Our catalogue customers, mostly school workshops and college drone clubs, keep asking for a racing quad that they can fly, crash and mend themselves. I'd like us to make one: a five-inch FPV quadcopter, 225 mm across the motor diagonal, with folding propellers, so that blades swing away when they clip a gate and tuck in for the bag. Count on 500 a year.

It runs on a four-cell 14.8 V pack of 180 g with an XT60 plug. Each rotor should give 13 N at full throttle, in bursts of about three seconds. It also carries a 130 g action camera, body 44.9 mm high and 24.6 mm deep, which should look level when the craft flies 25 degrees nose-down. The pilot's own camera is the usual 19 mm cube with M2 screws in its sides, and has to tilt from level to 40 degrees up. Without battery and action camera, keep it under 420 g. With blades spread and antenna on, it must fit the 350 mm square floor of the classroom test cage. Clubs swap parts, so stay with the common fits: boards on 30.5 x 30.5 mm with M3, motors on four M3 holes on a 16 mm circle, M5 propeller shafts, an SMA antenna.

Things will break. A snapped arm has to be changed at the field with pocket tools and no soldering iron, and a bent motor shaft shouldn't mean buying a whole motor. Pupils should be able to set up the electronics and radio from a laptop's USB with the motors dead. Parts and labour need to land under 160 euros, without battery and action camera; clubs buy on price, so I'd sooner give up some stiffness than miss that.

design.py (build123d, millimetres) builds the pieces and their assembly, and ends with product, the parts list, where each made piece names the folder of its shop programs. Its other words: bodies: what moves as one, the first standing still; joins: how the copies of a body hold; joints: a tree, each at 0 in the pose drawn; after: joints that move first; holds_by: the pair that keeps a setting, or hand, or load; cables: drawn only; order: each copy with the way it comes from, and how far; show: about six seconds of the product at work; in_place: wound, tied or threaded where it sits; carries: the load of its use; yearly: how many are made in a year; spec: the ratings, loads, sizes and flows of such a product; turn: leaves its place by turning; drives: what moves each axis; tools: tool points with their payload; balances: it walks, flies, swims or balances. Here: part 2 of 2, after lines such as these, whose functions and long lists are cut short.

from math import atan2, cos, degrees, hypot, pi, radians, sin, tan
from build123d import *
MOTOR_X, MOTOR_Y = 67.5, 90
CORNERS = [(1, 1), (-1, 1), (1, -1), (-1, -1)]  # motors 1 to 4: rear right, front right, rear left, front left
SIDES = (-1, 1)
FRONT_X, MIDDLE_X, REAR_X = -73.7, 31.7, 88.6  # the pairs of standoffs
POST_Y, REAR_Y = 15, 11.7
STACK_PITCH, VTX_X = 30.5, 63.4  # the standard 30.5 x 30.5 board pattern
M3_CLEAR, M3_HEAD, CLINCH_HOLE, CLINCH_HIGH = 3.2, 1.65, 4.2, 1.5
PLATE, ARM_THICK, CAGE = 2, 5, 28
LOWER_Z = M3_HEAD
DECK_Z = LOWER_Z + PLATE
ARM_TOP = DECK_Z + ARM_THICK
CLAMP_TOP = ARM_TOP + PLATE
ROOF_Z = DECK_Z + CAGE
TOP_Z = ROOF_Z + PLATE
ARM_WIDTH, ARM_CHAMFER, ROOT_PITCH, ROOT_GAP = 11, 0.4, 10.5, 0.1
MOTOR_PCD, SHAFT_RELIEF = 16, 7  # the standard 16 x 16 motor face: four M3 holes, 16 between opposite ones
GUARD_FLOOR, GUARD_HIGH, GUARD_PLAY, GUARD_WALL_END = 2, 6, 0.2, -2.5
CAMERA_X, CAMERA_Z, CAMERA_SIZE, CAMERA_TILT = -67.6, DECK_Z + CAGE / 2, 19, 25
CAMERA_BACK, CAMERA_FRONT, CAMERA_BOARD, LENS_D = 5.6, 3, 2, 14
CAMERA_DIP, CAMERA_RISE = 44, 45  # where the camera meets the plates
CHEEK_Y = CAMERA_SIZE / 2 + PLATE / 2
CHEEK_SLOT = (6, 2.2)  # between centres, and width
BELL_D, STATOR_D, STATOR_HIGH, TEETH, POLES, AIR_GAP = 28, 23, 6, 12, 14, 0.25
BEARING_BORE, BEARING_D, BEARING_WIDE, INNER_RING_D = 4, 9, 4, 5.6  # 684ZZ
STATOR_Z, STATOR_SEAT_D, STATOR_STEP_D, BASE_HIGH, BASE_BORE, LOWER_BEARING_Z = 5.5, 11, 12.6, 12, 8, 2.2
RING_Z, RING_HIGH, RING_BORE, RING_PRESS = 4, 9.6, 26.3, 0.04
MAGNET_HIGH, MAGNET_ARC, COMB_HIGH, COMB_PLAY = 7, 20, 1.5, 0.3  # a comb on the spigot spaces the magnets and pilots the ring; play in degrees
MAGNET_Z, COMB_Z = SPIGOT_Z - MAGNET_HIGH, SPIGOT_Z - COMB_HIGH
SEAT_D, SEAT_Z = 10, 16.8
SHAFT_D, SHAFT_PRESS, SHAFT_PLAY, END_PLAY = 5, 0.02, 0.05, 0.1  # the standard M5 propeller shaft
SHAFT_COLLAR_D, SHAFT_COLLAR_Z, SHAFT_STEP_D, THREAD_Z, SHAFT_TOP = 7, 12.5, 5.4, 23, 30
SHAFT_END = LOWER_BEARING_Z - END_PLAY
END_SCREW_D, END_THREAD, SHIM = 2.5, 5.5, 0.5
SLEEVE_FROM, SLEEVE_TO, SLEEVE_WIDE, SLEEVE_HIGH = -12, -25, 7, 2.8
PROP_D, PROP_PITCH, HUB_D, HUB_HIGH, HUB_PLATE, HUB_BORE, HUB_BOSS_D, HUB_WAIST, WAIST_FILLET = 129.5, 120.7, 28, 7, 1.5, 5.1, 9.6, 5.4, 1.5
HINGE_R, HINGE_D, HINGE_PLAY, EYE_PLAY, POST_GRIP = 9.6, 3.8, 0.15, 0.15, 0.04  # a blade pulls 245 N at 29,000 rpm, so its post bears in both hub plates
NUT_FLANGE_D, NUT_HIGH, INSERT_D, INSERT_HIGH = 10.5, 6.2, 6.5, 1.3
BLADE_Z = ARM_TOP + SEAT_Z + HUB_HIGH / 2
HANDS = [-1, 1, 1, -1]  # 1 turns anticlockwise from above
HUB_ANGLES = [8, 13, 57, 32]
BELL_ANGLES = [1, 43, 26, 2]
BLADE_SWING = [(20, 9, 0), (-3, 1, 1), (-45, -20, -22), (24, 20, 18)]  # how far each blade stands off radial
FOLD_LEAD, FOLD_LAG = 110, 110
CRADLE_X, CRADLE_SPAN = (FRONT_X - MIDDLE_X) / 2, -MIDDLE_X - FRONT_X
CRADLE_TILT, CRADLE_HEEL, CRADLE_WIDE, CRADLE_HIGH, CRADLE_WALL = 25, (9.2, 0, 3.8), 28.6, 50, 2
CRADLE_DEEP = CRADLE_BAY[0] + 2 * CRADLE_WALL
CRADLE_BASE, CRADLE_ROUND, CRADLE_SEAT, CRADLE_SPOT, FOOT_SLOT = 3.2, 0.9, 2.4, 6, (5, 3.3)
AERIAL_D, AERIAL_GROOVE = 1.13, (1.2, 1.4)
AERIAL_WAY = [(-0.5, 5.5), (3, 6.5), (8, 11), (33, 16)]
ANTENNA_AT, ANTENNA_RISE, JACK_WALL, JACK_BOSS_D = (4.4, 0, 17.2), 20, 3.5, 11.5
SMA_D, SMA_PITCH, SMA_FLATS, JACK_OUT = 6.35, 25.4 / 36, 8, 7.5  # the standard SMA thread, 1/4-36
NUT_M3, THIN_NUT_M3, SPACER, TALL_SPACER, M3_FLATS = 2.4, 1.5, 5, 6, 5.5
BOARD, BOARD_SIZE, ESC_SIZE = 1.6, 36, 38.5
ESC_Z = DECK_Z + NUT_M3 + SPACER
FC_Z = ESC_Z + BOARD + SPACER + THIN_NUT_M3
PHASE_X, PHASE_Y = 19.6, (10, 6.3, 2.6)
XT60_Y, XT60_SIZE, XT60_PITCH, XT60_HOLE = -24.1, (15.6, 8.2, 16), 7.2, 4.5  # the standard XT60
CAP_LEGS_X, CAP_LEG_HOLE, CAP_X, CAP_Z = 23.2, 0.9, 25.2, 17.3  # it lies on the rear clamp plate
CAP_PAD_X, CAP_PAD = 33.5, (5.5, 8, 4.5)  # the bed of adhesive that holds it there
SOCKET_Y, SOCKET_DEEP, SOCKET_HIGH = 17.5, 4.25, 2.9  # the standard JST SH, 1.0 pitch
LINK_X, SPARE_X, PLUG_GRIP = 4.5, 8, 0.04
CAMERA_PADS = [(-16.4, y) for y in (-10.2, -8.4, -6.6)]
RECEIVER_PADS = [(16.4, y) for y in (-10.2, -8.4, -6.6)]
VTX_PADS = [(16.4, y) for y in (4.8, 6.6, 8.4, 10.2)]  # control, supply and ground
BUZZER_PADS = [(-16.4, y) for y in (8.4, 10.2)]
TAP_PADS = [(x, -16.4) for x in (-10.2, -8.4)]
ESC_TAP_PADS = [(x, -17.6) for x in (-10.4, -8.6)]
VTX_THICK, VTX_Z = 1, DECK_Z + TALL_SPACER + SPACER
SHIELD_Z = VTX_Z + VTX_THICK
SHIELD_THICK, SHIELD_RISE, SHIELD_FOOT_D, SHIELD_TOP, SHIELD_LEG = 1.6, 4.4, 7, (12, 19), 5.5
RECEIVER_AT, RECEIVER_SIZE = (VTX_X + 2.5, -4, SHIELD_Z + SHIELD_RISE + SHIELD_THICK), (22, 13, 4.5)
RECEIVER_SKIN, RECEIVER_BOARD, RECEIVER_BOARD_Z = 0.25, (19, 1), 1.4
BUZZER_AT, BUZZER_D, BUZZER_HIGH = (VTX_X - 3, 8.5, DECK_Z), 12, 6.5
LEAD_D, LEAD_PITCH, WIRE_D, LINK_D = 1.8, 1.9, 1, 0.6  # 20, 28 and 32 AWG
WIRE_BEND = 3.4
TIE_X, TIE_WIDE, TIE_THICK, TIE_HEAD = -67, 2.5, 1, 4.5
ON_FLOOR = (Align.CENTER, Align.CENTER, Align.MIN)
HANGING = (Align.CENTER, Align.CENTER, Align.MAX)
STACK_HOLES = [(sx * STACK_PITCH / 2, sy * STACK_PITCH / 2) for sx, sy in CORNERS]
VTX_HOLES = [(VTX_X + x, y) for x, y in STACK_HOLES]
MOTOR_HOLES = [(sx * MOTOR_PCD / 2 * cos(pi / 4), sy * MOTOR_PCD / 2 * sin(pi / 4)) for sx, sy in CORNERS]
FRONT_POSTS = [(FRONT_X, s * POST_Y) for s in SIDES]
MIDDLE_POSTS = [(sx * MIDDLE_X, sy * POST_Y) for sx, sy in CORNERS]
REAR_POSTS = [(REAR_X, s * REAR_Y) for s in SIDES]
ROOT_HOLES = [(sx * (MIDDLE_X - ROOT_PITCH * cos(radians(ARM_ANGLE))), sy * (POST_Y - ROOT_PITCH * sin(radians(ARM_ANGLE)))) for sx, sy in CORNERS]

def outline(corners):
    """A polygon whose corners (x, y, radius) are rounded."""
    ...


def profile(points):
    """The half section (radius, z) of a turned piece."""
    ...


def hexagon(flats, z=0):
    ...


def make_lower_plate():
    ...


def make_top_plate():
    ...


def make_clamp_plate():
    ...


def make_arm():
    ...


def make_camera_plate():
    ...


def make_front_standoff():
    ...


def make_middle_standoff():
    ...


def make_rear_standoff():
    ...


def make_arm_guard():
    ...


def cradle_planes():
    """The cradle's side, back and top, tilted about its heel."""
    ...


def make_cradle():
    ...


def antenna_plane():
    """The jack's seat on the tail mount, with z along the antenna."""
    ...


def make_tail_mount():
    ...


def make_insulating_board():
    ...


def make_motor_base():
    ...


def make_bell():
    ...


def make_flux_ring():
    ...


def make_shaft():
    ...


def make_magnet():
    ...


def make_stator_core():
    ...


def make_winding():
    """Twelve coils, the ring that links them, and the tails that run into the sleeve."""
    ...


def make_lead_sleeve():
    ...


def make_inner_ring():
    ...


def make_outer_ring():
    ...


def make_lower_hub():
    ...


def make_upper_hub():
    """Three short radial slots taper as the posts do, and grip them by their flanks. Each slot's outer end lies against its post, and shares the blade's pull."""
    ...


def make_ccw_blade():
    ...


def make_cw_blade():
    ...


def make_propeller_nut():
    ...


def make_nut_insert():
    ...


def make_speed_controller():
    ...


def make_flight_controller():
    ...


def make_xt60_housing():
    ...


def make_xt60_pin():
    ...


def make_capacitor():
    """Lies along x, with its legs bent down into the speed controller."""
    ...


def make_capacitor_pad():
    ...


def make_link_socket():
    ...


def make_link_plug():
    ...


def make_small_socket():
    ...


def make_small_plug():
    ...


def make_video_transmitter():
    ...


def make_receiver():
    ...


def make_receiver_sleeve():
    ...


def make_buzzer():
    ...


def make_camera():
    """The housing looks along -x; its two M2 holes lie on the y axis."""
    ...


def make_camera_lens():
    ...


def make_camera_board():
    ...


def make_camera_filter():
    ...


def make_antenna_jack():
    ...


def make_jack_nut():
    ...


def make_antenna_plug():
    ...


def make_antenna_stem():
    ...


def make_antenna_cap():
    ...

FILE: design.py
def make_cable_tie():
    """Drawn tight round an arm and its three leads, with the head on the +y side."""
    half, bundle = ARM_WIDTH / 2, LEAD_PITCH + LEAD_D / 2
    inside = outline([(-half, 0, 0), (half, 0, 0), (half, ARM_THICK + 0.2, 0.5), (bundle, ARM_THICK + LEAD_D + 0.2, 2), (-bundle, ARM_THICK + LEAD_D + 0.2, 2),
                      (-half, ARM_THICK + 0.2, 0.5)])
    with BuildPart() as tie:
        with Locations((0, half + TIE_HEAD / 2 + 0.2, ARM_THICK)):
            Box(TIE_HEAD, TIE_HEAD, TIE_HEAD - 0.5)
        fillet(tie.edges(), 0.7)
        with BuildSketch(Plane.YZ):
            add(inside)
            offset(amount=TIE_THICK)
            add(inside, mode=Mode.SUBTRACT)
        extrude(amount=TIE_WIDE / 2, both=True)
    return tie.part


# Fasteners

def button_screw(d, length):
    """ISO 7380."""
    head, high, key = {2.5: (4.7, 1.4, 1.5), 3: (5.7, M3_HEAD, 2)}[d]
    with BuildPart() as screw:
        with BuildSketch(Plane.XZ):
            with BuildLine():
                Polyline((key * 0.65, high), (0, high), (0, -length), (d * 0.38, -length), (d / 2, d * 0.12 - length), (d / 2, 0), (head / 2, 0), (head / 2, high * 0.15))
                RadiusArc((head / 2, high * 0.15), (key * 0.65, high), -head / 2)
            make_face()
        revolve(axis=Axis.Z)
        extrude(hexagon(key, high), -high * 0.65, mode=Mode.SUBTRACT)
    return screw.part


def make_camera_screw():
    with BuildPart() as screw:
        Cylinder(3.8 / 2, 2, align=ON_FLOOR)
        chamfer(screw.edges().group_by(Axis.Z)[-1], 0.2)
        Cylinder(1, 5, align=HANGING)
        extrude(hexagon(1.5, 2), -1.1, mode=Mode.SUBTRACT)
    return screw.part


def hex_nut(high):
    """An M3 nut or threaded spacer."""
    flat = M3_FLATS / 2
    with BuildPart() as nut:
        extrude(hexagon(M3_FLATS), high)
        revolve(profile([(1.5, 0), (flat - 0.05, 0), (flat + 0.6, 0.4), (flat + 0.6, high - 0.4), (flat - 0.05, high), (1.5, high)]), Axis.Z, mode=Mode.INTERSECT)
    return nut.part


def make_press_nut():
    with BuildPart() as nut:
        Cylinder(6.3 / 2, CLINCH_HIGH, align=ON_FLOOR)
        Cylinder(CLINCH_HOLE / 2, 0.9, align=HANGING)
        Hole(3 / 2)
    return nut.part


def make_shaft_washer():
    with BuildPart() as washer:
        Cylinder(3, SHIM, align=ON_FLOOR)
        Hole(2.7 / 2)
    return washer.part


# Places

def at_motor(k, z=0, turn=None):
    """On the axis of motor k, z above the arm's top, turned along the arm unless told otherwise."""
    sx, sy = CORNERS[k]
    heading = degrees(atan2(sy * (MOTOR_Y - POST_Y), sx * (MOTOR_X - MIDDLE_X)))
    return Location((sx * MOTOR_X, sy * MOTOR_Y, ARM_TOP + z), (0, 0, heading if turn is None else turn))


def at_blade(k, n):
    return at_motor(k, BLADE_Z - ARM_TOP, HUB_ANGLES[k] + 120 * n) * Location((HINGE_R, 0, 0), (0, 0, BLADE_SWING[k][n]))


def upright(points, z, turn=0):
    return [Location((x, y, z), (0, 0, turn)) for x, y in points]


def from_below(points, z):
    return [Location((x, y, z), (180, 0, 0)) for x, y in points]


MOTORS = range(4)
BEARING_Z = (LOWER_BEARING_Z, BASE_HIGH - BEARING_WIDE)
CCW_BLADES, CW_BLADES = ([(k, n) for k in MOTORS if HANDS[k] == hand for n in range(3)] for hand in (1, -1))
AT_CAMERA = Location((CAMERA_X, 0, CAMERA_Z), (0, CAMERA_TILT, 0))
AT_CAMERA_SOCKET = AT_CAMERA * Location((CAMERA_BACK + CAMERA_BOARD + SOCKET_DEEP, -5, 4), (0, 0, -90))
AT_VTX_SOCKET = Location((VTX_X - SOCKET_Y, 5.5, SHIELD_Z), (0, 0, 90))
AT_SPARE_SOCKET = Location((SPARE_X, -SOCKET_Y, FC_Z + BOARD), (0, 0, 180))
AT_LINKS = [Location((LINK_X, SOCKET_Y, ESC_Z + BOARD)), Location((LINK_X, SOCKET_Y, FC_Z), (0, 180, 0))]
AT_TAIL = Location((REAR_X, 0, DECK_Z))
AT_ANTENNA = AT_TAIL * antenna_plane().location

if __name__ == "__main__":
    arm, guard, tie, camera_plate, clamp_plate = make_arm(), make_arm_guard(), make_cable_tie(), make_camera_plate(), make_clamp_plate()
    front_post, middle_post, rear_post, press_nut = make_front_standoff(), make_middle_standoff(), make_rear_standoff(), make_press_nut()
    base, core, winding, sleeve = make_motor_base(), make_stator_core(), make_winding(), make_lead_sleeve()
    bell, ring, magnet, shaft, washer = make_bell(), make_flux_ring(), make_magnet(), make_shaft(), make_shaft_washer()
    inner_ring, outer_ring, end_screw = make_inner_ring(), make_outer_ring(), button_screw(END_SCREW_D, 5)
    lower_hub, upper_hub, ccw_blade, cw_blade, prop_nut = make_lower_hub(), make_upper_hub(), make_ccw_blade(), make_cw_blade(), make_propeller_nut()
    m3 = {length: button_screw(3, length) for length in (8, 10, 12, 16, 20, 22)}
    nut, thin_nut, spacer, tall_spacer = (hex_nut(high) for high in (NUT_M3, THIN_NUT_M3, SPACER, TALL_SPACER))
    link_socket, link_plug, small_socket, small_plug = make_link_socket(), make_link_plug(), make_small_socket(), make_small_plug()
    camera_screw, xt60_pin, nut_insert = make_camera_screw(), make_xt60_pin(), make_nut_insert()
    assembly = Compound(children=[
        Location((0, 0, LOWER_Z)) * make_lower_plate(),  # Lower plate-1
        Location((0, 0, ROOF_Z)) * make_top_plate(),  # Top plate-1
        *[at_motor(k, -ARM_THICK) * arm for k in MOTORS],  # Arm
        *[Location((0, 0, ARM_TOP), (0, 0, turn)) * clamp_plate for turn in (0, 180)],  # Clamp plate
        *[place * press_nut for place in upright(MIDDLE_POSTS + ROOT_HOLES, CLAMP_TOP)],  # Press nut
        *[place * m3[16] for place in from_below(MIDDLE_POSTS, LOWER_Z)],  # Arm screw
        *[place * m3[12] for place in from_below(ROOT_HOLES, LOWER_Z)],  # Root screw
        *[place * front_post for place in upright(FRONT_POSTS, DECK_Z)],  # Front standoff
        *[place * middle_post for place in upright(MIDDLE_POSTS, CLAMP_TOP + CLINCH_HIGH)],  # Middle standoff
        *[place * rear_post for place in upright(REAR_POSTS, DECK_Z)],  # Rear standoff
        *[place * m3[8] for place in from_below(FRONT_POSTS + REAR_POSTS, LOWER_Z) + upright(MIDDLE_POSTS[::2] + REAR_POSTS, TOP_Z)],  # Plate screw
        Location((CRADLE_X, 0, TOP_Z)) * make_cradle(),  # Cradle-1
        *[place * m3[10] for place in upright(FRONT_POSTS + MIDDLE_POSTS[1::2], TOP_Z + CRADLE_SEAT)],  # Cradle screw
        *[at_motor(k, -ARM_THICK - GUARD_FLOOR) * guard for k in MOTORS],  # Arm guard
        *[at_motor(k) * place * m3[10] for k in MOTORS for place in from_below(MOTOR_HOLES, -ARM_THICK - GUARD_FLOOR)],  # Motor screw
        *[at_motor(k) * Location((TIE_X, 0, -ARM_THICK), (0, 0, 90 + 90 * sx * sy)) * tie for k, (sx, sy) in enumerate(CORNERS)],  # Cable tie
        *[at_motor(k) * base for k in MOTORS],  # Motor base
        *[at_motor(k, STATOR_Z) * core for k in MOTORS],  # Stator core
        *[at_motor(k) * winding for k in MOTORS],  # Winding
        *[at_motor(k) * sleeve for k in MOTORS],  # Lead sleeve
        *[at_motor(k, z) * outer_ring for k in MOTORS for z in BEARING_Z],  # Bearing outer ring
        *[at_motor(k, z) * inner_ring for k in MOTORS for z in BEARING_Z],  # Bearing inner ring
        *[at_motor(k, 0, BELL_ANGLES[k]) * bell for k in MOTORS],  # Bell
        *[at_motor(k, RING_Z) * ring for k in MOTORS],  # Flux ring
        *[at_motor(k, MAGNET_Z, BELL_ANGLES[k] + 360 * n / POLES - MAGNET_ARC / 2) * magnet for k in MOTORS for n in range(POLES)],  # Magnet
        *[at_motor(k) * shaft for k in MOTORS],  # Shaft
        *[at_motor(k, SHAFT_END - SHIM) * washer for k in MOTORS],  # Shaft washer
        *[at_motor(k, SHAFT_END - SHIM) * Rotation(180, 0, 0) * end_screw for k in MOTORS],  # Shaft screw
        *[at_motor(k, SEAT_Z, HUB_ANGLES[k]) * lower_hub for k in MOTORS],  # Lower hub
        *[at_motor(k, SEAT_Z + HUB_HIGH - HUB_PLATE, HUB_ANGLES[k]) * upper_hub for k in MOTORS],  # Upper hub
        *[at_blade(k, n) * ccw_blade for k, n in CCW_BLADES],  # CCW blade
        *[at_blade(k, n) * cw_blade for k, n in CW_BLADES],  # CW blade
        *[at_motor(k, SEAT_Z + HUB_HIGH) * prop_nut for k in MOTORS],  # Propeller nut
        *[at_motor(k, SEAT_Z + HUB_HIGH + NUT_HIGH - INSERT_HIGH) * nut_insert for k in MOTORS],  # Nut insert
        *[place * m3[22] for place in from_below(STACK_HOLES, LOWER_Z)],  # Stack screw
        *[place * m3[20] for place in from_below(VTX_HOLES, LOWER_Z)],  # Transmitter screw
        *[place * nut for place in upright(STACK_HOLES, DECK_Z) + upright(STACK_HOLES, FC_Z + BOARD) + upright(VTX_HOLES, SHIELD_Z + SHIELD_THICK)],  # Nut
        *[place * thin_nut for place in upright(STACK_HOLES, FC_Z - THIN_NUT_M3)],  # Thin nut
        *[place * spacer for place in upright(STACK_HOLES, ESC_Z - SPACER, 30) + upright(STACK_HOLES, ESC_Z + BOARD) + upright(VTX_HOLES, VTX_Z - SPACER)],  # Spacer
        *[place * tall_spacer for place in upright(VTX_HOLES, DECK_Z, 30)],  # Tall spacer
        Location((0, 0, ESC_Z)) * make_speed_controller(),  # Speed controller-1
        Location((0, XT60_Y, ESC_Z + BOARD)) * make_xt60_housing(),  # XT60 housing-1
        *[Location((s * XT60_PITCH / 2, XT60_Y, ESC_Z + BOARD)) * xt60_pin for s in SIDES],  # XT60 pin
        Location((CAP_X, 0, CAP_Z)) * make_capacitor(),  # Capacitor-1
        Location((CAP_PAD_X, 0, CLAMP_TOP)) * make_capacitor_pad(),  # Capacitor pad-1
        Location((0, 0, FC_Z)) * make_flight_controller(),  # Flight controller-1
        *[place * link_socket for place in AT_LINKS],  # Link socket
        *[place * link_plug for place in AT_LINKS],  # Link plug
        AT_SPARE_SOCKET * small_socket,  # Spare socket-1
        Location((VTX_X, 0, VTX_Z)) * make_video_transmitter(),  # Video transmitter-1
        AT_VTX_SOCKET * small_socket,  # Transmitter socket-1
        Location((VTX_X, 0, SHIELD_Z)) * make_insulating_board(),  # Insulating board-1
        Location(RECEIVER_AT) * make_receiver(),  # Receiver-1
        Location(RECEIVER_AT) * make_receiver_sleeve(),  # Receiver sleeve-1
        Location(BUZZER_AT) * make_buzzer(),  # Buzzer-1
        *[Location((0, s * CHEEK_Y + PLATE / 2, DECK_Z), (90, 0, 0)) * camera_plate for s in SIDES],  # Camera plate
        AT_CAMERA * make_camera(),  # Camera-1
        AT_CAMERA * make_camera_lens(),  # Camera lens-1
        AT_CAMERA * make_camera_board(),  # Camera board-1
        AT_CAMERA * make_camera_filter(),  # Camera filter-1
        AT_CAMERA_SOCKET * small_socket,  # Camera socket-1
        *[place * small_plug for place in (AT_CAMERA_SOCKET, AT_VTX_SOCKET)],  # Small plug
        *[Location((CAMERA_X, s * (CHEEK_Y + PLATE / 2), CAMERA_Z), (-90 * s, 0, 0)) * camera_screw for s in SIDES],  # Camera screw
        AT_TAIL * make_tail_mount(),  # Tail mount-1
        AT_ANTENNA * make_antenna_jack(),  # Antenna jack-1
        AT_ANTENNA * make_jack_nut(),  # Jack nut-1
        AT_ANTENNA * make_antenna_plug(),  # Antenna plug-1
        AT_ANTENNA * make_antenna_stem(),  # Antenna stem-1
        AT_ANTENNA * make_antenna_cap(),  # Antenna cap-1
    ])


def names(piece, first, last=None):
    return [f"{piece}-{n}" for n in range(first, (last or first) + 1)]


def of_motor(piece, k, each=1):
    return names(piece, k * each + 1, (k + 1) * each)


def blade_name(k, n):
    return f"CCW blade-{CCW_BLADES.index((k, n)) + 1}" if HANDS[k] > 0 else f"CW blade-{CW_BLADES.index((k, n)) + 1}"


def point(place, *local):
    return [round(v, 2) for v in (place * Location(local or (0, 0, 0))).position]


def way(place, *local):
    return [round(v, 4) for v in (place * Location(local)).position - place.position]


def put(copies, side=None, travel=35):
    return {"put": copies, "from": side, "travel": travel} if side else {"put": copies}


def tapped(d, pitch, start, end, male=False):
    return {"male": male, "d": d, "pitch": pitch, "from": start, "to": end}


def wire(d, colour, *through):
    return {"d": d, "finish": f"{INSULATION[colour]} rubber", "through": [list(spot) if isinstance(spot[0], str) else ["frame", *spot] for spot in through]}


def motor_lead(k, n):
    """From the sleeve along the arm, under the tie, and between standoff and stack to its pad."""
    (sx, sy), arm_place = CORNERS[k], at_motor(k)
    across, inward, on_pad = (1 - n) * sx * sy * LEAD_PITCH, way(arm_place, -1, 0, 0), ESC_Z + BOARD + LEAD_D / 2
    return wire(LEAD_D, "black", (point(arm_place, SLEEVE_TO, across, SLEEVE_HIGH / 2), inward), (point(arm_place, SLEEVE_TO - 10, across, LEAD_D / 2 + 0.1), inward),
                (point(arm_place, TIE_X, across, LEAD_D / 2 + 0.1), inward),
                ([sx * (28.2 + 1.4 * n), sy * (23.2 - 1.3 * n), 12.2], [-sx * 0.7, -sy * 0.66, 0.27]),
                ([sx * (23.9 + 1.7 * n), sy * (17 - 1.6 * n), 14.8], [-sx * 0.45, -sy * 0.88, 0.1]),
                ([sx * PHASE_X, sy * PHASE_Y[n], on_pad], [-sx * (0.6 + 0.05 * n), -sy * 0.7, -0.15]))


def bend(start, heading, toward, radius, angle):
    """Points and directions along an arc that leaves start by heading and curves toward the other direction."""
    start, heading, toward = Vector(start), Vector(heading), Vector(toward)
    turns = [(cos(radians(a)), sin(radians(a))) for a in range(0, angle + 1, 45)]
    return [([round(v, 2) for v in start + (heading * s + toward * (1 - c)) * radius], [round(v, 3) for v in heading * c + toward * s]) for c, s in turns]


def from_pad(pad, out):
    """A wire that rises from its hole in the flight controller and turns fore or aft."""
    return bend([*pad, FC_Z + BOARD], UP, [out, 0, 0], WIRE_BEND, 90)


def camera_lead(n, colour):
    """It sags enough for the camera's whole tilt."""
    y = CAMERA_PADS[n][1]
    return wire(WIRE_D, colour, *from_pad(CAMERA_PADS[n], -1), ([-30, y + 1.5, 19], [-1, 0.45, -1]), ([-43, y + 8, 8.5], [-1, 0, 0]),
                ("camera", point(AT_CAMERA_SOCKET, 1.05 * (1 - n), 1.3, SOCKET_HIGH / 2), way(AT_CAMERA_SOCKET, 0, -1, 0)))


def receiver_lead(n, colour):
    y, (x, middle, z) = RECEIVER_PADS[n][1], RECEIVER_AT
    return wire(WIRE_D, colour, *from_pad(RECEIVER_PADS[n], 1), ([32, y, 20.5 + n], AFT), ([x - RECEIVER_BOARD[0] / 2, middle - 4 + 1.2 * n, z + ON_RECEIVER], AFT))


def aerial():
    """Down behind the transmitter and into the fin, where its last 31 mm are bare of their screen."""
    (x, middle, z), lane, low = RECEIVER_AT, AERIAL_WAY[0][1], DECK_Z + AERIAL_GROOVE[1] / 2
    fin = [([REAR_X + (a + c) / 2, (b + d) / 2, low], [c - a, d - b, 0]) for (a, b), (c, d) in zip(AERIAL_WAY, AERIAL_WAY[1:])]
    return wire(AERIAL_D, "black", ([x + RECEIVER_BOARD[0] / 2 - 0.4, middle + 3.5, z + ON_RECEIVER + 0.3], AFT), ([REAR_X - 8, lane - 3.5, z + 2], [1, 0.8, -0.7]),
                ([REAR_X - 5.5, lane, VTX_Z + 1], DOWN), *bend([REAR_X - 5.5, lane - 0.5, low + 4], DOWN, AFT, 4, 90), *fin,
                ([REAR_X + AERIAL_WAY[-1][0] - 0.5, AERIAL_WAY[-1][1] - 0.1, low], fin[-1][1]))


def transmitter_lead(n, colour):
    lane = 6.6 + 1.2 * n
    return wire(WIRE_D, colour, *from_pad(VTX_PADS[n], 1), ([32, lane, 21], [1, 0, -0.55]), (point(AT_VTX_SOCKET, 1.05 * (n - 1.5), 1.3, SOCKET_HIGH / 2), AFT))


def buzzer_lead(n, colour):
    (x, y), (far, middle, z), lane = BUZZER_PADS[n], BUZZER_AT, 3.4 + 1.2 * n
    return wire(WIRE_D, colour, *from_pad((x, y), 1)[:1], ([x + 4, y - 0.5, 26.5], [1, -0.2, 0.3]), ([10, lane + 4, 28.5], AFT), ([35, lane + 4, 27], [1, 0, -0.6]),
                ([41.5, lane - 2, 16], [0.15, 0, -1]), ([48, lane + 3, 7], [1, 0.3, 0]), ([far - BUZZER_D / 2, lane + 4.5, z + 3], AFT))


def tap_lead(n, colour):
    (x, y), (foot_x, foot_y), top = TAP_PADS[n], ESC_TAP_PADS[n], FC_Z + BOARD
    return wire(WIRE_D, colour, *bend([x, y, top], UP, LEFT, WIRE_BEND, 180), ([foot_x, foot_y, ESC_Z + BOARD], [0, 0.8, -1]))


def link_lead(n, colour):
    x, low, high = LINK_X - 3.5 + n, ESC_Z + BOARD + SOCKET_HIGH / 2, FC_Z - SOCKET_HIGH / 2
    return wire(LINK_D, colour, ([x, SOCKET_Y + 1.3, low], RIGHT), *bend([x, SOCKET_Y + 2.2, low], RIGHT, UP, (high - low) / 2, 180), ([x, SOCKET_Y + 1.3, high], LEFT))


def motor_steps(k):
    one = lambda piece: of_motor(piece, k)
    lower, upper = ([outer, inner] for outer, inner in zip(of_motor("Bearing outer ring", k, 2), of_motor("Bearing inner ring", k, 2)))
    return [
        # Once its magnets have cured, each rotor is balanced to G6.3 with epoxy putty between them
        {"group": f"bell {k + 1}", "steps": [put(one("Bell")), put(one("Shaft"), DOWN), put(one("Flux ring"), DOWN), put(of_motor("Magnet", k, POLES), DOWN)]},
        {"group": f"motor {k + 1}", "steps": [
            put(one("Motor base")), put(lower, DOWN), put(upper, UP), put(one("Stator core") + one("Winding") + one("Lead sleeve"), UP), put([f"@bell {k + 1}"], UP),
            put(one("Shaft washer"), DOWN), put(one("Shaft screw"), DOWN)]},
        put([f"@motor {k + 1}"], UP), put(one("Arm guard"), DOWN), put(of_motor("Motor screw", k, 4), DOWN)]


def propeller_steps(k):
    return [{"group": f"propeller {k + 1}", "steps": [put(of_motor("Lower hub", k)), put([blade_name(k, n) for n in range(3)], UP), put(of_motor("Upper hub", k), UP)]},
            put([f"@propeller {k + 1}"], UP), put(of_motor("Propeller nut", k) + of_motor("Nut insert", k), UP)]

def spin(turns):
    return {f"rotor {k + 1}": 360 * turns for k in MOTORS}


UP, DOWN, AFT, RIGHT, LEFT = [0, 0, 1], [0, 0, -1], [1, 0, 0], [0, 1, 0], [0, -1, 0]
ON_RECEIVER = RECEIVER_BOARD_Z + RECEIVER_BOARD[1] + WIRE_D / 2
OUTWARD, INWARD = way(AT_ANTENNA, 0, 0, 1), way(AT_ANTENNA, 0, 0, -1)
BLADES = [(k, n) for k in MOTORS for n in range(3)]
CARBON = {"material": "phenolic laminate", "finish": "#242527 plastic"}
RED = "#d8262a plastic"
RED_PRINT = {"material": "PETG", "finish": RED}
STANDOFF = {"material": "aluminium 6061-T6", "finish": "#1c1c1e anodised"}
BLADE_PC, HUB_PC = {"material": "PC", "finish": "#fb4555 plastic"}, {"material": "PC", "finish": "#3a3234 plastic"}  # both are translucent
STATOR, ANTENNA, XT60 = "wound brushless stator 2306, 12 teeth, 2400 rpm/V, 50 A", "5.8 GHz RHCP lollipop antenna, SMA", "XT60 plug, male, 60 A"
CAMERA = "FPV camera 19 x 19 x 19, 1200 lines, 2.1 mm lens with ND filter, 5 to 40 V 0.8 W"
CAMERA_UNIT = ["Camera-1", "Camera lens-1", "Camera board-1", "Camera filter-1", "Camera socket-1"]
TRANSMITTER = "5.8 GHz video transmitter 36 x 36, 25 to 1000 mW set by a serial control wire, 7 to 27 V"
RECEIVER = "2.4 GHz serial receiver in heat-shrink sleeve, with whip aerial, 5 V 0.2 W"
PIGTAIL, LOCK_NUT = "SMA bulkhead jack with MMCX lead", "flanged nylon-insert lock nut M5, aluminium"
INSULATION = {"black": "#1b1b1d", "red": "#e0281e", "yellow": "#e6cf2e", "green": "#1f9e78", "white": "#eeeeee", "brown": "#a9714b"}
BLACK_SCREW, WHITE, GOLD = "blackened steel", "#f1efe6 plastic", "#dcb14a paint"
TORQUE_PER_AMP, RATED_AMPS, PEAK_AMPS, RPM_PER_VOLT, VOLTS = 0.004, 35, 50, 2400, 14.8
THRUST, PULL_UP = 13, 78  # N for each rotor at full throttle, and the N for each kg that this gives at take-off mass

# Supply rails
# - Battery, 14.8 V: a 4S pack on the XT60, which is the only isolator; there is no fuse. 35 A for each of the speed controller's four channels,
#   50 A for a moment; all four at 35 A only in bursts of seconds. Hovering takes about 26 A in all, and the buzzer warns of a flat pack.
#   Each channel drives one motor through three 20 AWG leads, and senses and brakes it through the same leads.
# - Battery, 14.8 V, 0.5 A: through the eight-way link to the flight controller, with the four throttle signals; its green wire is spare.
# - Video, 14.8 V, 0.6 A: by the red tap lead to the flight controller's video pads, and on to the camera and the transmitter.
#   By the transmitter's green lead, from UART 4, the flight controller keeps it at 25 mW until the craft is armed, so that its 6 W come only with
#   the propellers' wash. The yellow tap lead carries the shunt's current signal.
# - 5 V, 0.6 A: the flight controller's converter, for the buzzer, the spare socket and the 4.5 V rail.
# - 4.5 V, 0.25 A: from the converter or from USB, each through its own diode, for the receiver and the 3.3 V regulator. USB feeds nothing else.
# - 3.3 V, 0.2 A: that regulator, for processor, gyro, overlay and card.
# - Stop: the radio's arming switch, or loss of signal, sets all four throttles to zero.
product = {
    "name": "Five-inch FPV quadcopter with folding propellers",
    "yearly": 500,
    "pieces": {
        "Lower plate": {"folder": "lower_plate", **CARBON},
        "Top plate": {"folder": "top_plate", **CARBON},
        "Arm": {"folder": "arm", **CARBON},
        "Clamp plate": {"folder": "clamp_plate", **CARBON},
        "Camera plate": {"folder": "camera_plate", **CARBON},
        "Front standoff": {"folder": "front_standoff", **STANDOFF},
        "Middle standoff": {"folder": "middle_standoff", **STANDOFF},
        "Rear standoff": {"folder": "rear_standoff", **STANDOFF},
        "Cradle": {"folder": "cradle", "material": "TPU", "finish": RED},
        "Arm guard": {"folder": "arm_guard", **RED_PRINT},
        "Tail mount": {"folder": "tail_mount", **RED_PRINT},
        "Insulating board": {"folder": "insulating_board", "material": "ASA", "finish": "black plastic"},  # it lies on the transmitter, and keeps its shape to 95 C
        "Motor base": {"folder": "motor_base", "material": "aluminium 7075-T6", "finish": "#45464a anodised"},
        "Bell": {"folder": "bell", "material": "aluminium 7075-T6", "finish": "aluminium"},
        "Flux ring": {"folder": "flux_ring", "material": "mild steel S235", "finish": "#3d3e42 paint"},
        "Shaft": {"folder": "shaft", "material": "stainless steel 420", "finish": "stainless steel",
                  "threads": [tapped(SHAFT_D, 0.8, [0, 0, SHAFT_TOP], [0, 0, THREAD_Z], male=True), tapped(END_SCREW_D, 0.45, [0, 0, SHAFT_END], [0, 0, SHAFT_END + END_THREAD])]},
        "Lower hub": {"folder": "lower_hub", **HUB_PC},
        "Upper hub": {"folder": "upper_hub", **HUB_PC},
        "CCW blade": {"folder": "ccw_blade", **BLADE_PC},
        "CW blade": {"folder": "cw_blade", **BLADE_PC},
        "Speed controller": {"folder": "speed_controller", "material": "FR4", "finish": "black plastic"},
        "Flight controller": {"folder": "flight_controller", "material": "FR4", "finish": "black plastic"},
        "Stator core": {"bought": STATOR, "material": "electrical steel M270-35A", "finish": "#2f4a3c paint", "grams": 8.3},
        "Winding": {"bought": STATOR, "material": "copper", "finish": "copper", "grams": 5.2},
        "Lead sleeve": {"bought": STATOR, "finish": "black rubber", "grams": 2.4},  # with its three leads
        "Magnet": {"bought": "arc magnet N52H 7 x 4.3 x 1.4", "finish": "nickel", "grams": 0.31},
        "Bearing outer ring": {"bought": "BEARING 684"},
        "Bearing inner ring": {"bought": "BEARING 684"},
        "Shaft washer": {"bought": "ISO7089 M2.5", "finish": "brass"},
        "Shaft screw": {"bought": "ISO7380 M2.5x5"},
        "Propeller nut": {"bought": LOCK_NUT, "finish": "#18181a paint", "grams": 0.6, "threads": [tapped(SHAFT_D, 0.8, [0, 0, 0], [0, 0, NUT_HIGH - INSERT_HIGH])]},
        "Nut insert": {"bought": LOCK_NUT, "material": "PA6", "finish": "#c9cdd0 plastic", "grams": 0.02},
        "Press nut": {"bought": "CLINCH M3"},
        "Arm screw": {"bought": "ISO7380 M3x16", "finish": BLACK_SCREW},
        "Root screw": {"bought": "ISO7380 M3x12", "finish": "zinc steel"},
        "Plate screw": {"bought": "ISO7380 M3x8", "finish": BLACK_SCREW},
        "Cradle screw": {"bought": "ISO7380 M3x10", "finish": BLACK_SCREW},
        "Motor screw": {"bought": "ISO7380 M3x10", "finish": BLACK_SCREW},
        "Stack screw": {"bought": "ISO7380 M3x22", "finish": "zinc steel"},
        "Transmitter screw": {"bought": "nylon button screw M3 x 20", "material": "PA6", "finish": "white plastic", "grams": 0.2,
                              "threads": [tapped(3, 0.5, [0, 0, 0], [0, 0, -20], male=True)]},
        "Camera screw": {"bought": "ISO4762 M2x5", "finish": BLACK_SCREW},
        "Nut": {"bought": "ISO4032 M3"},
        "Thin nut": {"bought": "ISO4035 M3"},
        "Spacer": {"bought": "nylon hexagon spacer M3 x 5, tapped through", "material": "PA6", "finish": "white plastic", "grams": 0.11,
                   "threads": [tapped(3, 0.5, [0, 0, 0], [0, 0, SPACER])]},
        "Tall spacer": {"bought": "nylon hexagon spacer M3 x 6, tapped through", "material": "PA6", "finish": "white plastic", "grams": 0.13,
                        "threads": [tapped(3, 0.5, [0, 0, 0], [0, 0, TALL_SPACER])]},
        "Cable tie": {"bought": "nylon cable tie 2.5 x 100", "material": "PA6", "finish": "white plastic", "grams": 0.2},
        "XT60 housing": {"bought": XT60, "material": "PA6", "finish": "#f7c52b plastic", "grams": 1},
        "XT60 pin": {"bought": XT60, "material": "brass C360", "finish": GOLD, "grams": 1.3},
        "Capacitor": {"bought": "electrolytic capacitor 470 uF 35 V, 10 x 12", "finish": "black plastic", "grams": 1.6},
        "Capacitor pad": {"bought": "bead of neutral-cure silicone adhesive", "material": "silicone", "finish": "black rubber", "grams": 0.1},
        "Link socket": {"bought": "JST SH socket SM08B-SRSS-TB, 8 ways, 1 A", "finish": WHITE, "grams": 0.2},
        "Link plug": {"bought": "JST SH plug SHR-08V-S, 8 ways, 1 A", "finish": WHITE, "grams": 0.15},
        "Spare socket": {"bought": "JST SH socket SM04B-SRSS-TB, 4 ways, 1 A", "finish": WHITE, "grams": 0.1},
        "Small plug": {"bought": "JST SH plug SHR-04V-S, 4 ways, 1 A", "finish": WHITE, "grams": 0.1},
        "Video transmitter": {"bought": TRANSMITTER, "material": "FR4", "finish": "#1d2021 plastic", "grams": 9},
        "Transmitter socket": {"bought": TRANSMITTER, "finish": WHITE, "grams": 0.1},
        "Receiver": {"bought": RECEIVER, "material": "FR4", "finish": "#3b3a3c plastic", "grams": 2.2},  # with its aerial
        "Receiver sleeve": {"bought": RECEIVER, "finish": "clear", "grams": 0.3},
        "Buzzer": {"bought": "active buzzer 12 x 6.5, 5 V 0.15 W", "finish": "black plastic", "grams": 1.5},
        "Camera": {"bought": CAMERA, "finish": "#d9b425 paint", "grams": 3.6,
                   "threads": [tapped(2, 0.4, [0, s * CAMERA_SIZE / 2, 0], [0, s * (CAMERA_SIZE / 2 - 4), 0]) for s in SIDES]},
        "Camera lens": {"bought": CAMERA, "finish": "black plastic", "grams": 2.8},
        "Camera board": {"bought": CAMERA, "material": "FR4", "finish": "black plastic", "grams": 1.2},
        "Camera filter": {"bought": CAMERA, "material": "glass", "finish": "#4a5058 plastic", "grams": 0.2},
        "Camera socket": {"bought": CAMERA, "finish": WHITE, "grams": 0.1},
        "Antenna jack": {"bought": PIGTAIL, "material": "brass C360", "finish": GOLD, "grams": 3.5,
                         "threads": [tapped(SMA_D, SMA_PITCH, [0, 0, -JACK_WALL], [0, 0, JACK_OUT], male=True)]},
        "Jack nut": {"bought": "SMA nut 1/4-36 with lock washer", "material": "brass C360", "finish": GOLD, "grams": 0.6,
                     "threads": [tapped(SMA_D, SMA_PITCH, [0, 0, 0], [0, 0, 2.4])]},
        "Antenna plug": {"bought": ANTENNA, "material": "brass C360", "finish": GOLD, "grams": 2, "threads": [tapped(SMA_D, SMA_PITCH, [0, 0, 3], [0, 0, JACK_OUT])]},
        "Antenna stem": {"bought": ANTENNA, "finish": "black rubber", "grams": 2.6},
        "Antenna cap": {"bought": ANTENNA, "finish": "#d81f2a plastic", "grams": 2.7},
    },
    "bodies": {
        "frame": ["Lower plate-1"],
        **{f"rotor {k + 1}": [copy for piece in ("Bell", "Flux ring", "Shaft", "Shaft washer", "Shaft screw", "Lower hub", "Upper hub", "Propeller nut", "Nut insert")
                              for copy in of_motor(piece, k)] + of_motor("Magnet", k, POLES) + of_motor("Bearing inner ring", k, 2) for k in MOTORS},
        **{f"blade {k + 1}{'abc'[n]}": [blade_name(k, n)] for k, n in BLADES},
        "camera": [*CAMERA_UNIT, "Small plug-1", *names("Camera screw", 1, 2)],
    },
    # Steel screws and nuts take medium thread locker. The propeller nuts are drawn up to 0.7 N m, which puts 13 MPa on a hub's boss.
    "joins": [
        *[[f"Press nut-{n + 1}", f"Clamp plate-{n % 2 + 1}", "press"] for n in range(8)],  # their shanks are knurled
        *[[f"{a}-{k + 1}", f"{b}-{k + 1}", how] for k in MOTORS
          for a, b, how in (("Shaft", "Bell", "press"), ("Flux ring", "Bell", "press"), ("Upper hub", "Lower hub", "press"),
                            ("Stator core", "Motor base", "glue"), ("Cable tie", "Arm", "tie"))],
        *[[magnet, f"Flux ring-{k + 1}", "glue"] for k in MOTORS for magnet in of_motor("Magnet", k, POLES)],
        *[[ring, f"Motor base-{k + 1}", "press"] for k in MOTORS for ring in of_motor("Bearing outer ring", k, 2)],
        *[[part, "Speed controller-1", "solder"] for part in ("XT60 pin-1", "XT60 pin-2", "Capacitor-1", "Link socket-1")],
        *[[part, "Flight controller-1", "solder"] for part in ("Link socket-2", "Spare socket-1")],
        ["Link plug-1", "Link socket-1", "press"], ["Link plug-2", "Link socket-2", "press"],
        ["Small plug-1", "Camera socket-1", "press"], ["Small plug-2", "Transmitter socket-1", "press"],  # all four plugs hold by friction ribs
        ["Camera filter-1", "Camera lens-1", "glue"], ["Camera lens-1", "Camera-1", "glue"], ["Camera board-1", "Camera-1", "glue"],
        ["Camera socket-1", "Camera board-1", "solder"], *[[f"Nut insert-{k + 1}", f"Propeller nut-{k + 1}", "crimp"] for k in MOTORS],
        ["Capacitor pad-1", "Clamp plate-1", "glue"], ["Capacitor pad-1", "Capacitor-1", "glue"],
        ["Receiver sleeve-1", "Insulating board-1", "glue"], ["Buzzer-1", "Lower plate-1", "glue"],  # double-sided tape
    ],
    "joints": [
        *[{"name": f"rotor {k + 1}", "type": "hinge", "on": "frame", "moves": f"rotor {k + 1}", "at": point(at_motor(k, BASE_HIGH / 2)), "axis": [0, 0, HANDS[k]]} for k in MOTORS],
        *[{"name": f"fold {k + 1}{'abc'[n]}", "type": "hinge", "on": f"rotor {k + 1}", "moves": f"blade {k + 1}{'abc'[n]}", "at": point(at_blade(k, n)),
           "axis": [0, 0, HANDS[k]], "range": [-FOLD_LAG - HANDS[k] * BLADE_SWING[k][n], FOLD_LEAD - HANDS[k] * BLADE_SWING[k][n]], "holds_by": "load",
           "after": {f"fold {k + 1}{'abc'[m]}": -HANDS[k] * BLADE_SWING[k][m] for m in range(3) if m != n}} for k, n in BLADES],
        {"name": "camera", "type": "turn-slide", "on": "frame", "moves": "camera", "at": point(AT_CAMERA), "axis": AFT, "about": RIGHT,
         "range": {"slide": [0, CHEEK_SLOT[0]], "turn": [-CAMERA_DIP - CAMERA_TILT, CAMERA_RISE - CAMERA_TILT]}, "holds_by": ["Camera screw-1", "Camera plate-1"]},
    ],
    "drives": [{"joint": f"rotor {k + 1}", "by": [f"Stator core-{k + 1}", f"Flux ring-{k + 1}"], "rated": TORQUE_PER_AMP * RATED_AMPS, "peak": TORQUE_PER_AMP * PEAK_AMPS,
                "speed": RPM_PER_VOLT * VOLTS * 6, "brake": False} for k in MOTORS],
    "tools": [{"on": "Cradle-1", "at": point(Location((CRADLE_X, 0, TOP_Z)) * cradle_planes()[0].location, CRADLE_DEEP / 2, CRADLE_HIGH / 2, 0), "payload_kg": 0.13}],
    "carries": [{"on": ["Cradle-1"], "newtons": round(0.13 * PULL_UP)}, {"on": ["Top plate-1"], "newtons": round(0.18 * PULL_UP)}],  # action camera and battery
    "balances": True,
    "cables": [
        *[motor_lead(k, n) for k in MOTORS for n in range(3)],
        *[lead(n, colour) for lead in (camera_lead, receiver_lead) for n, colour in enumerate(("yellow", "red", "black"))],
        *[transmitter_lead(n, colour) for n, colour in enumerate(("green", "yellow", "red", "black"))],
        *[buzzer_lead(n, colour) for n, colour in enumerate(("red", "black"))],
        *[tap_lead(n, colour) for n, colour in enumerate(("yellow", "red"))],
        *[link_lead(n, colour) for n, colour in enumerate(("black", "red", "white", "white", "white", "white", "green", "black"))],
        wire(LEAD_D, "brown", (point(AT_ANTENNA, 0, 0, -JACK_WALL - 5.5), INWARD), ([76, 0, SHIELD_Z + 1.9], [-1, 0, 0]), ([VTX_X - 13, 0, SHIELD_Z + 1.9], [-1, 0, 0])),
        aerial(),
    ],
    "order": [
        put(["Lower plate-1"]), put(names("Stack screw", 1, 4) + names("Transmitter screw", 1, 4), DOWN), put(names("Nut", 1, 4) + names("Tall spacer", 1, 4), UP),
        *[put([arm], UP) for arm in names("Arm", 1, 4)],
        *[step for n in (1, 2) for step in (
            {"group": f"clamp {n}", "steps": [put([f"Clamp plate-{n}"]), put(names("Press nut", 1, 8)[n - 1::2], UP)]}, put([f"@clamp {n}"], UP))],
        put(names("Root screw", 1, 4) + names("Arm screw", 1, 4), DOWN),
        put(names("Spacer", 1, 4) + names("Spacer", 9, 12), UP),
        put(names("Front standoff", 1, 2) + names("Middle standoff", 1, 4) + names("Rear standoff", 1, 2), UP), put(names("Plate screw", 1, 4), DOWN),
        *[step for k in MOTORS for step in motor_steps(k)],
        {"group": "speed controller", "steps": [
            put(["Speed controller-1"]), put(["Link socket-1"], UP), put(["XT60 housing-1", *names("XT60 pin", 1, 2)], UP)]},
        # The motor leads are soldered on before the capacitor
        put(["@speed controller"], UP), put(["Capacitor pad-1"], UP), put(["Capacitor-1"], UP), put(names("Spacer", 5, 8), UP), put(names("Thin nut", 1, 4), UP),
        {"group": "flight controller", "steps": [put(["Flight controller-1"]), put(["Link socket-2"], DOWN), put(["Spare socket-1"], UP)]},
        put(["@flight controller"], UP), put(names("Nut", 5, 8), UP), put(names("Link plug", 1, 2), RIGHT, 15),
        put(["Buzzer-1"], UP),
        {"group": "transmitter", "steps": [put(["Video transmitter-1", "Transmitter socket-1"]), put(["Small plug-2"], [-1, 0, 0], 15)]},
        put(["@transmitter"], UP), put(["Insulating board-1"], UP), put(names("Nut", 9, 12), UP), put(["Receiver-1", "Receiver sleeve-1"], UP),
        {"group": "camera", "steps": [
            put(CAMERA_UNIT), put(["Small plug-1"], way(AT_CAMERA_SOCKET, 0, 1, 0), 15), put(["Camera plate-1"], LEFT),
            put(["Camera screw-1"], LEFT), put(["Camera plate-2"], RIGHT), put(["Camera screw-2"], RIGHT)]},
        put(["@camera"], UP),
        {"group": "tail", "steps": [put(["Tail mount-1"]), put(["Antenna jack-1"], INWARD, 25), put(["Jack nut-1"], OUTWARD, 45)]},
        put(["@tail"], UP),
        {"put": names("Cable tie", 1, 4), "in_place": "tied"},
        put(["Top plate-1"], UP), put(names("Plate screw", 5, 8), UP), put(["Cradle-1"], UP), put(names("Cradle screw", 1, 4), UP, 15),
        put(["Antenna plug-1", "Antenna stem-1", "Antenna cap-1"], OUTWARD, 40),
        *[step for k in MOTORS for step in propeller_steps(k)],
    ],
    "show": [
        {"move": {f"fold {k + 1}{'abc'[n]}": -FOLD_LAG + 15 - HANDS[k] * BLADE_SWING[k][n] for k, n in BLADES} | {"camera.turn": -CAMERA_TILT}, "seconds": 1},
        {"move": spin(1) | {f"fold {k + 1}{'abc'[n]}": -HANDS[k] * BLADE_SWING[k][n] for k, n in BLADES} | {"camera.turn": 10}, "seconds": 1.5},
        {"move": spin(8), "seconds": 3.5, "steady": True},
    ],
    "spec": {"grams": 370, "volts": VOLTS,  # the dry mass is an estimate, without battery and action camera
             "loads": [{"on": f"Shaft-{k + 1}", "newtons": THRUST, "way": UP} for k in MOTORS],
             "mates": [["Lower plate-1", f"holes {STACK_PITCH}"], ["Motor base-1", f"PCD {MOTOR_PCD}"], ["Shaft-1", "M5"]]},
}
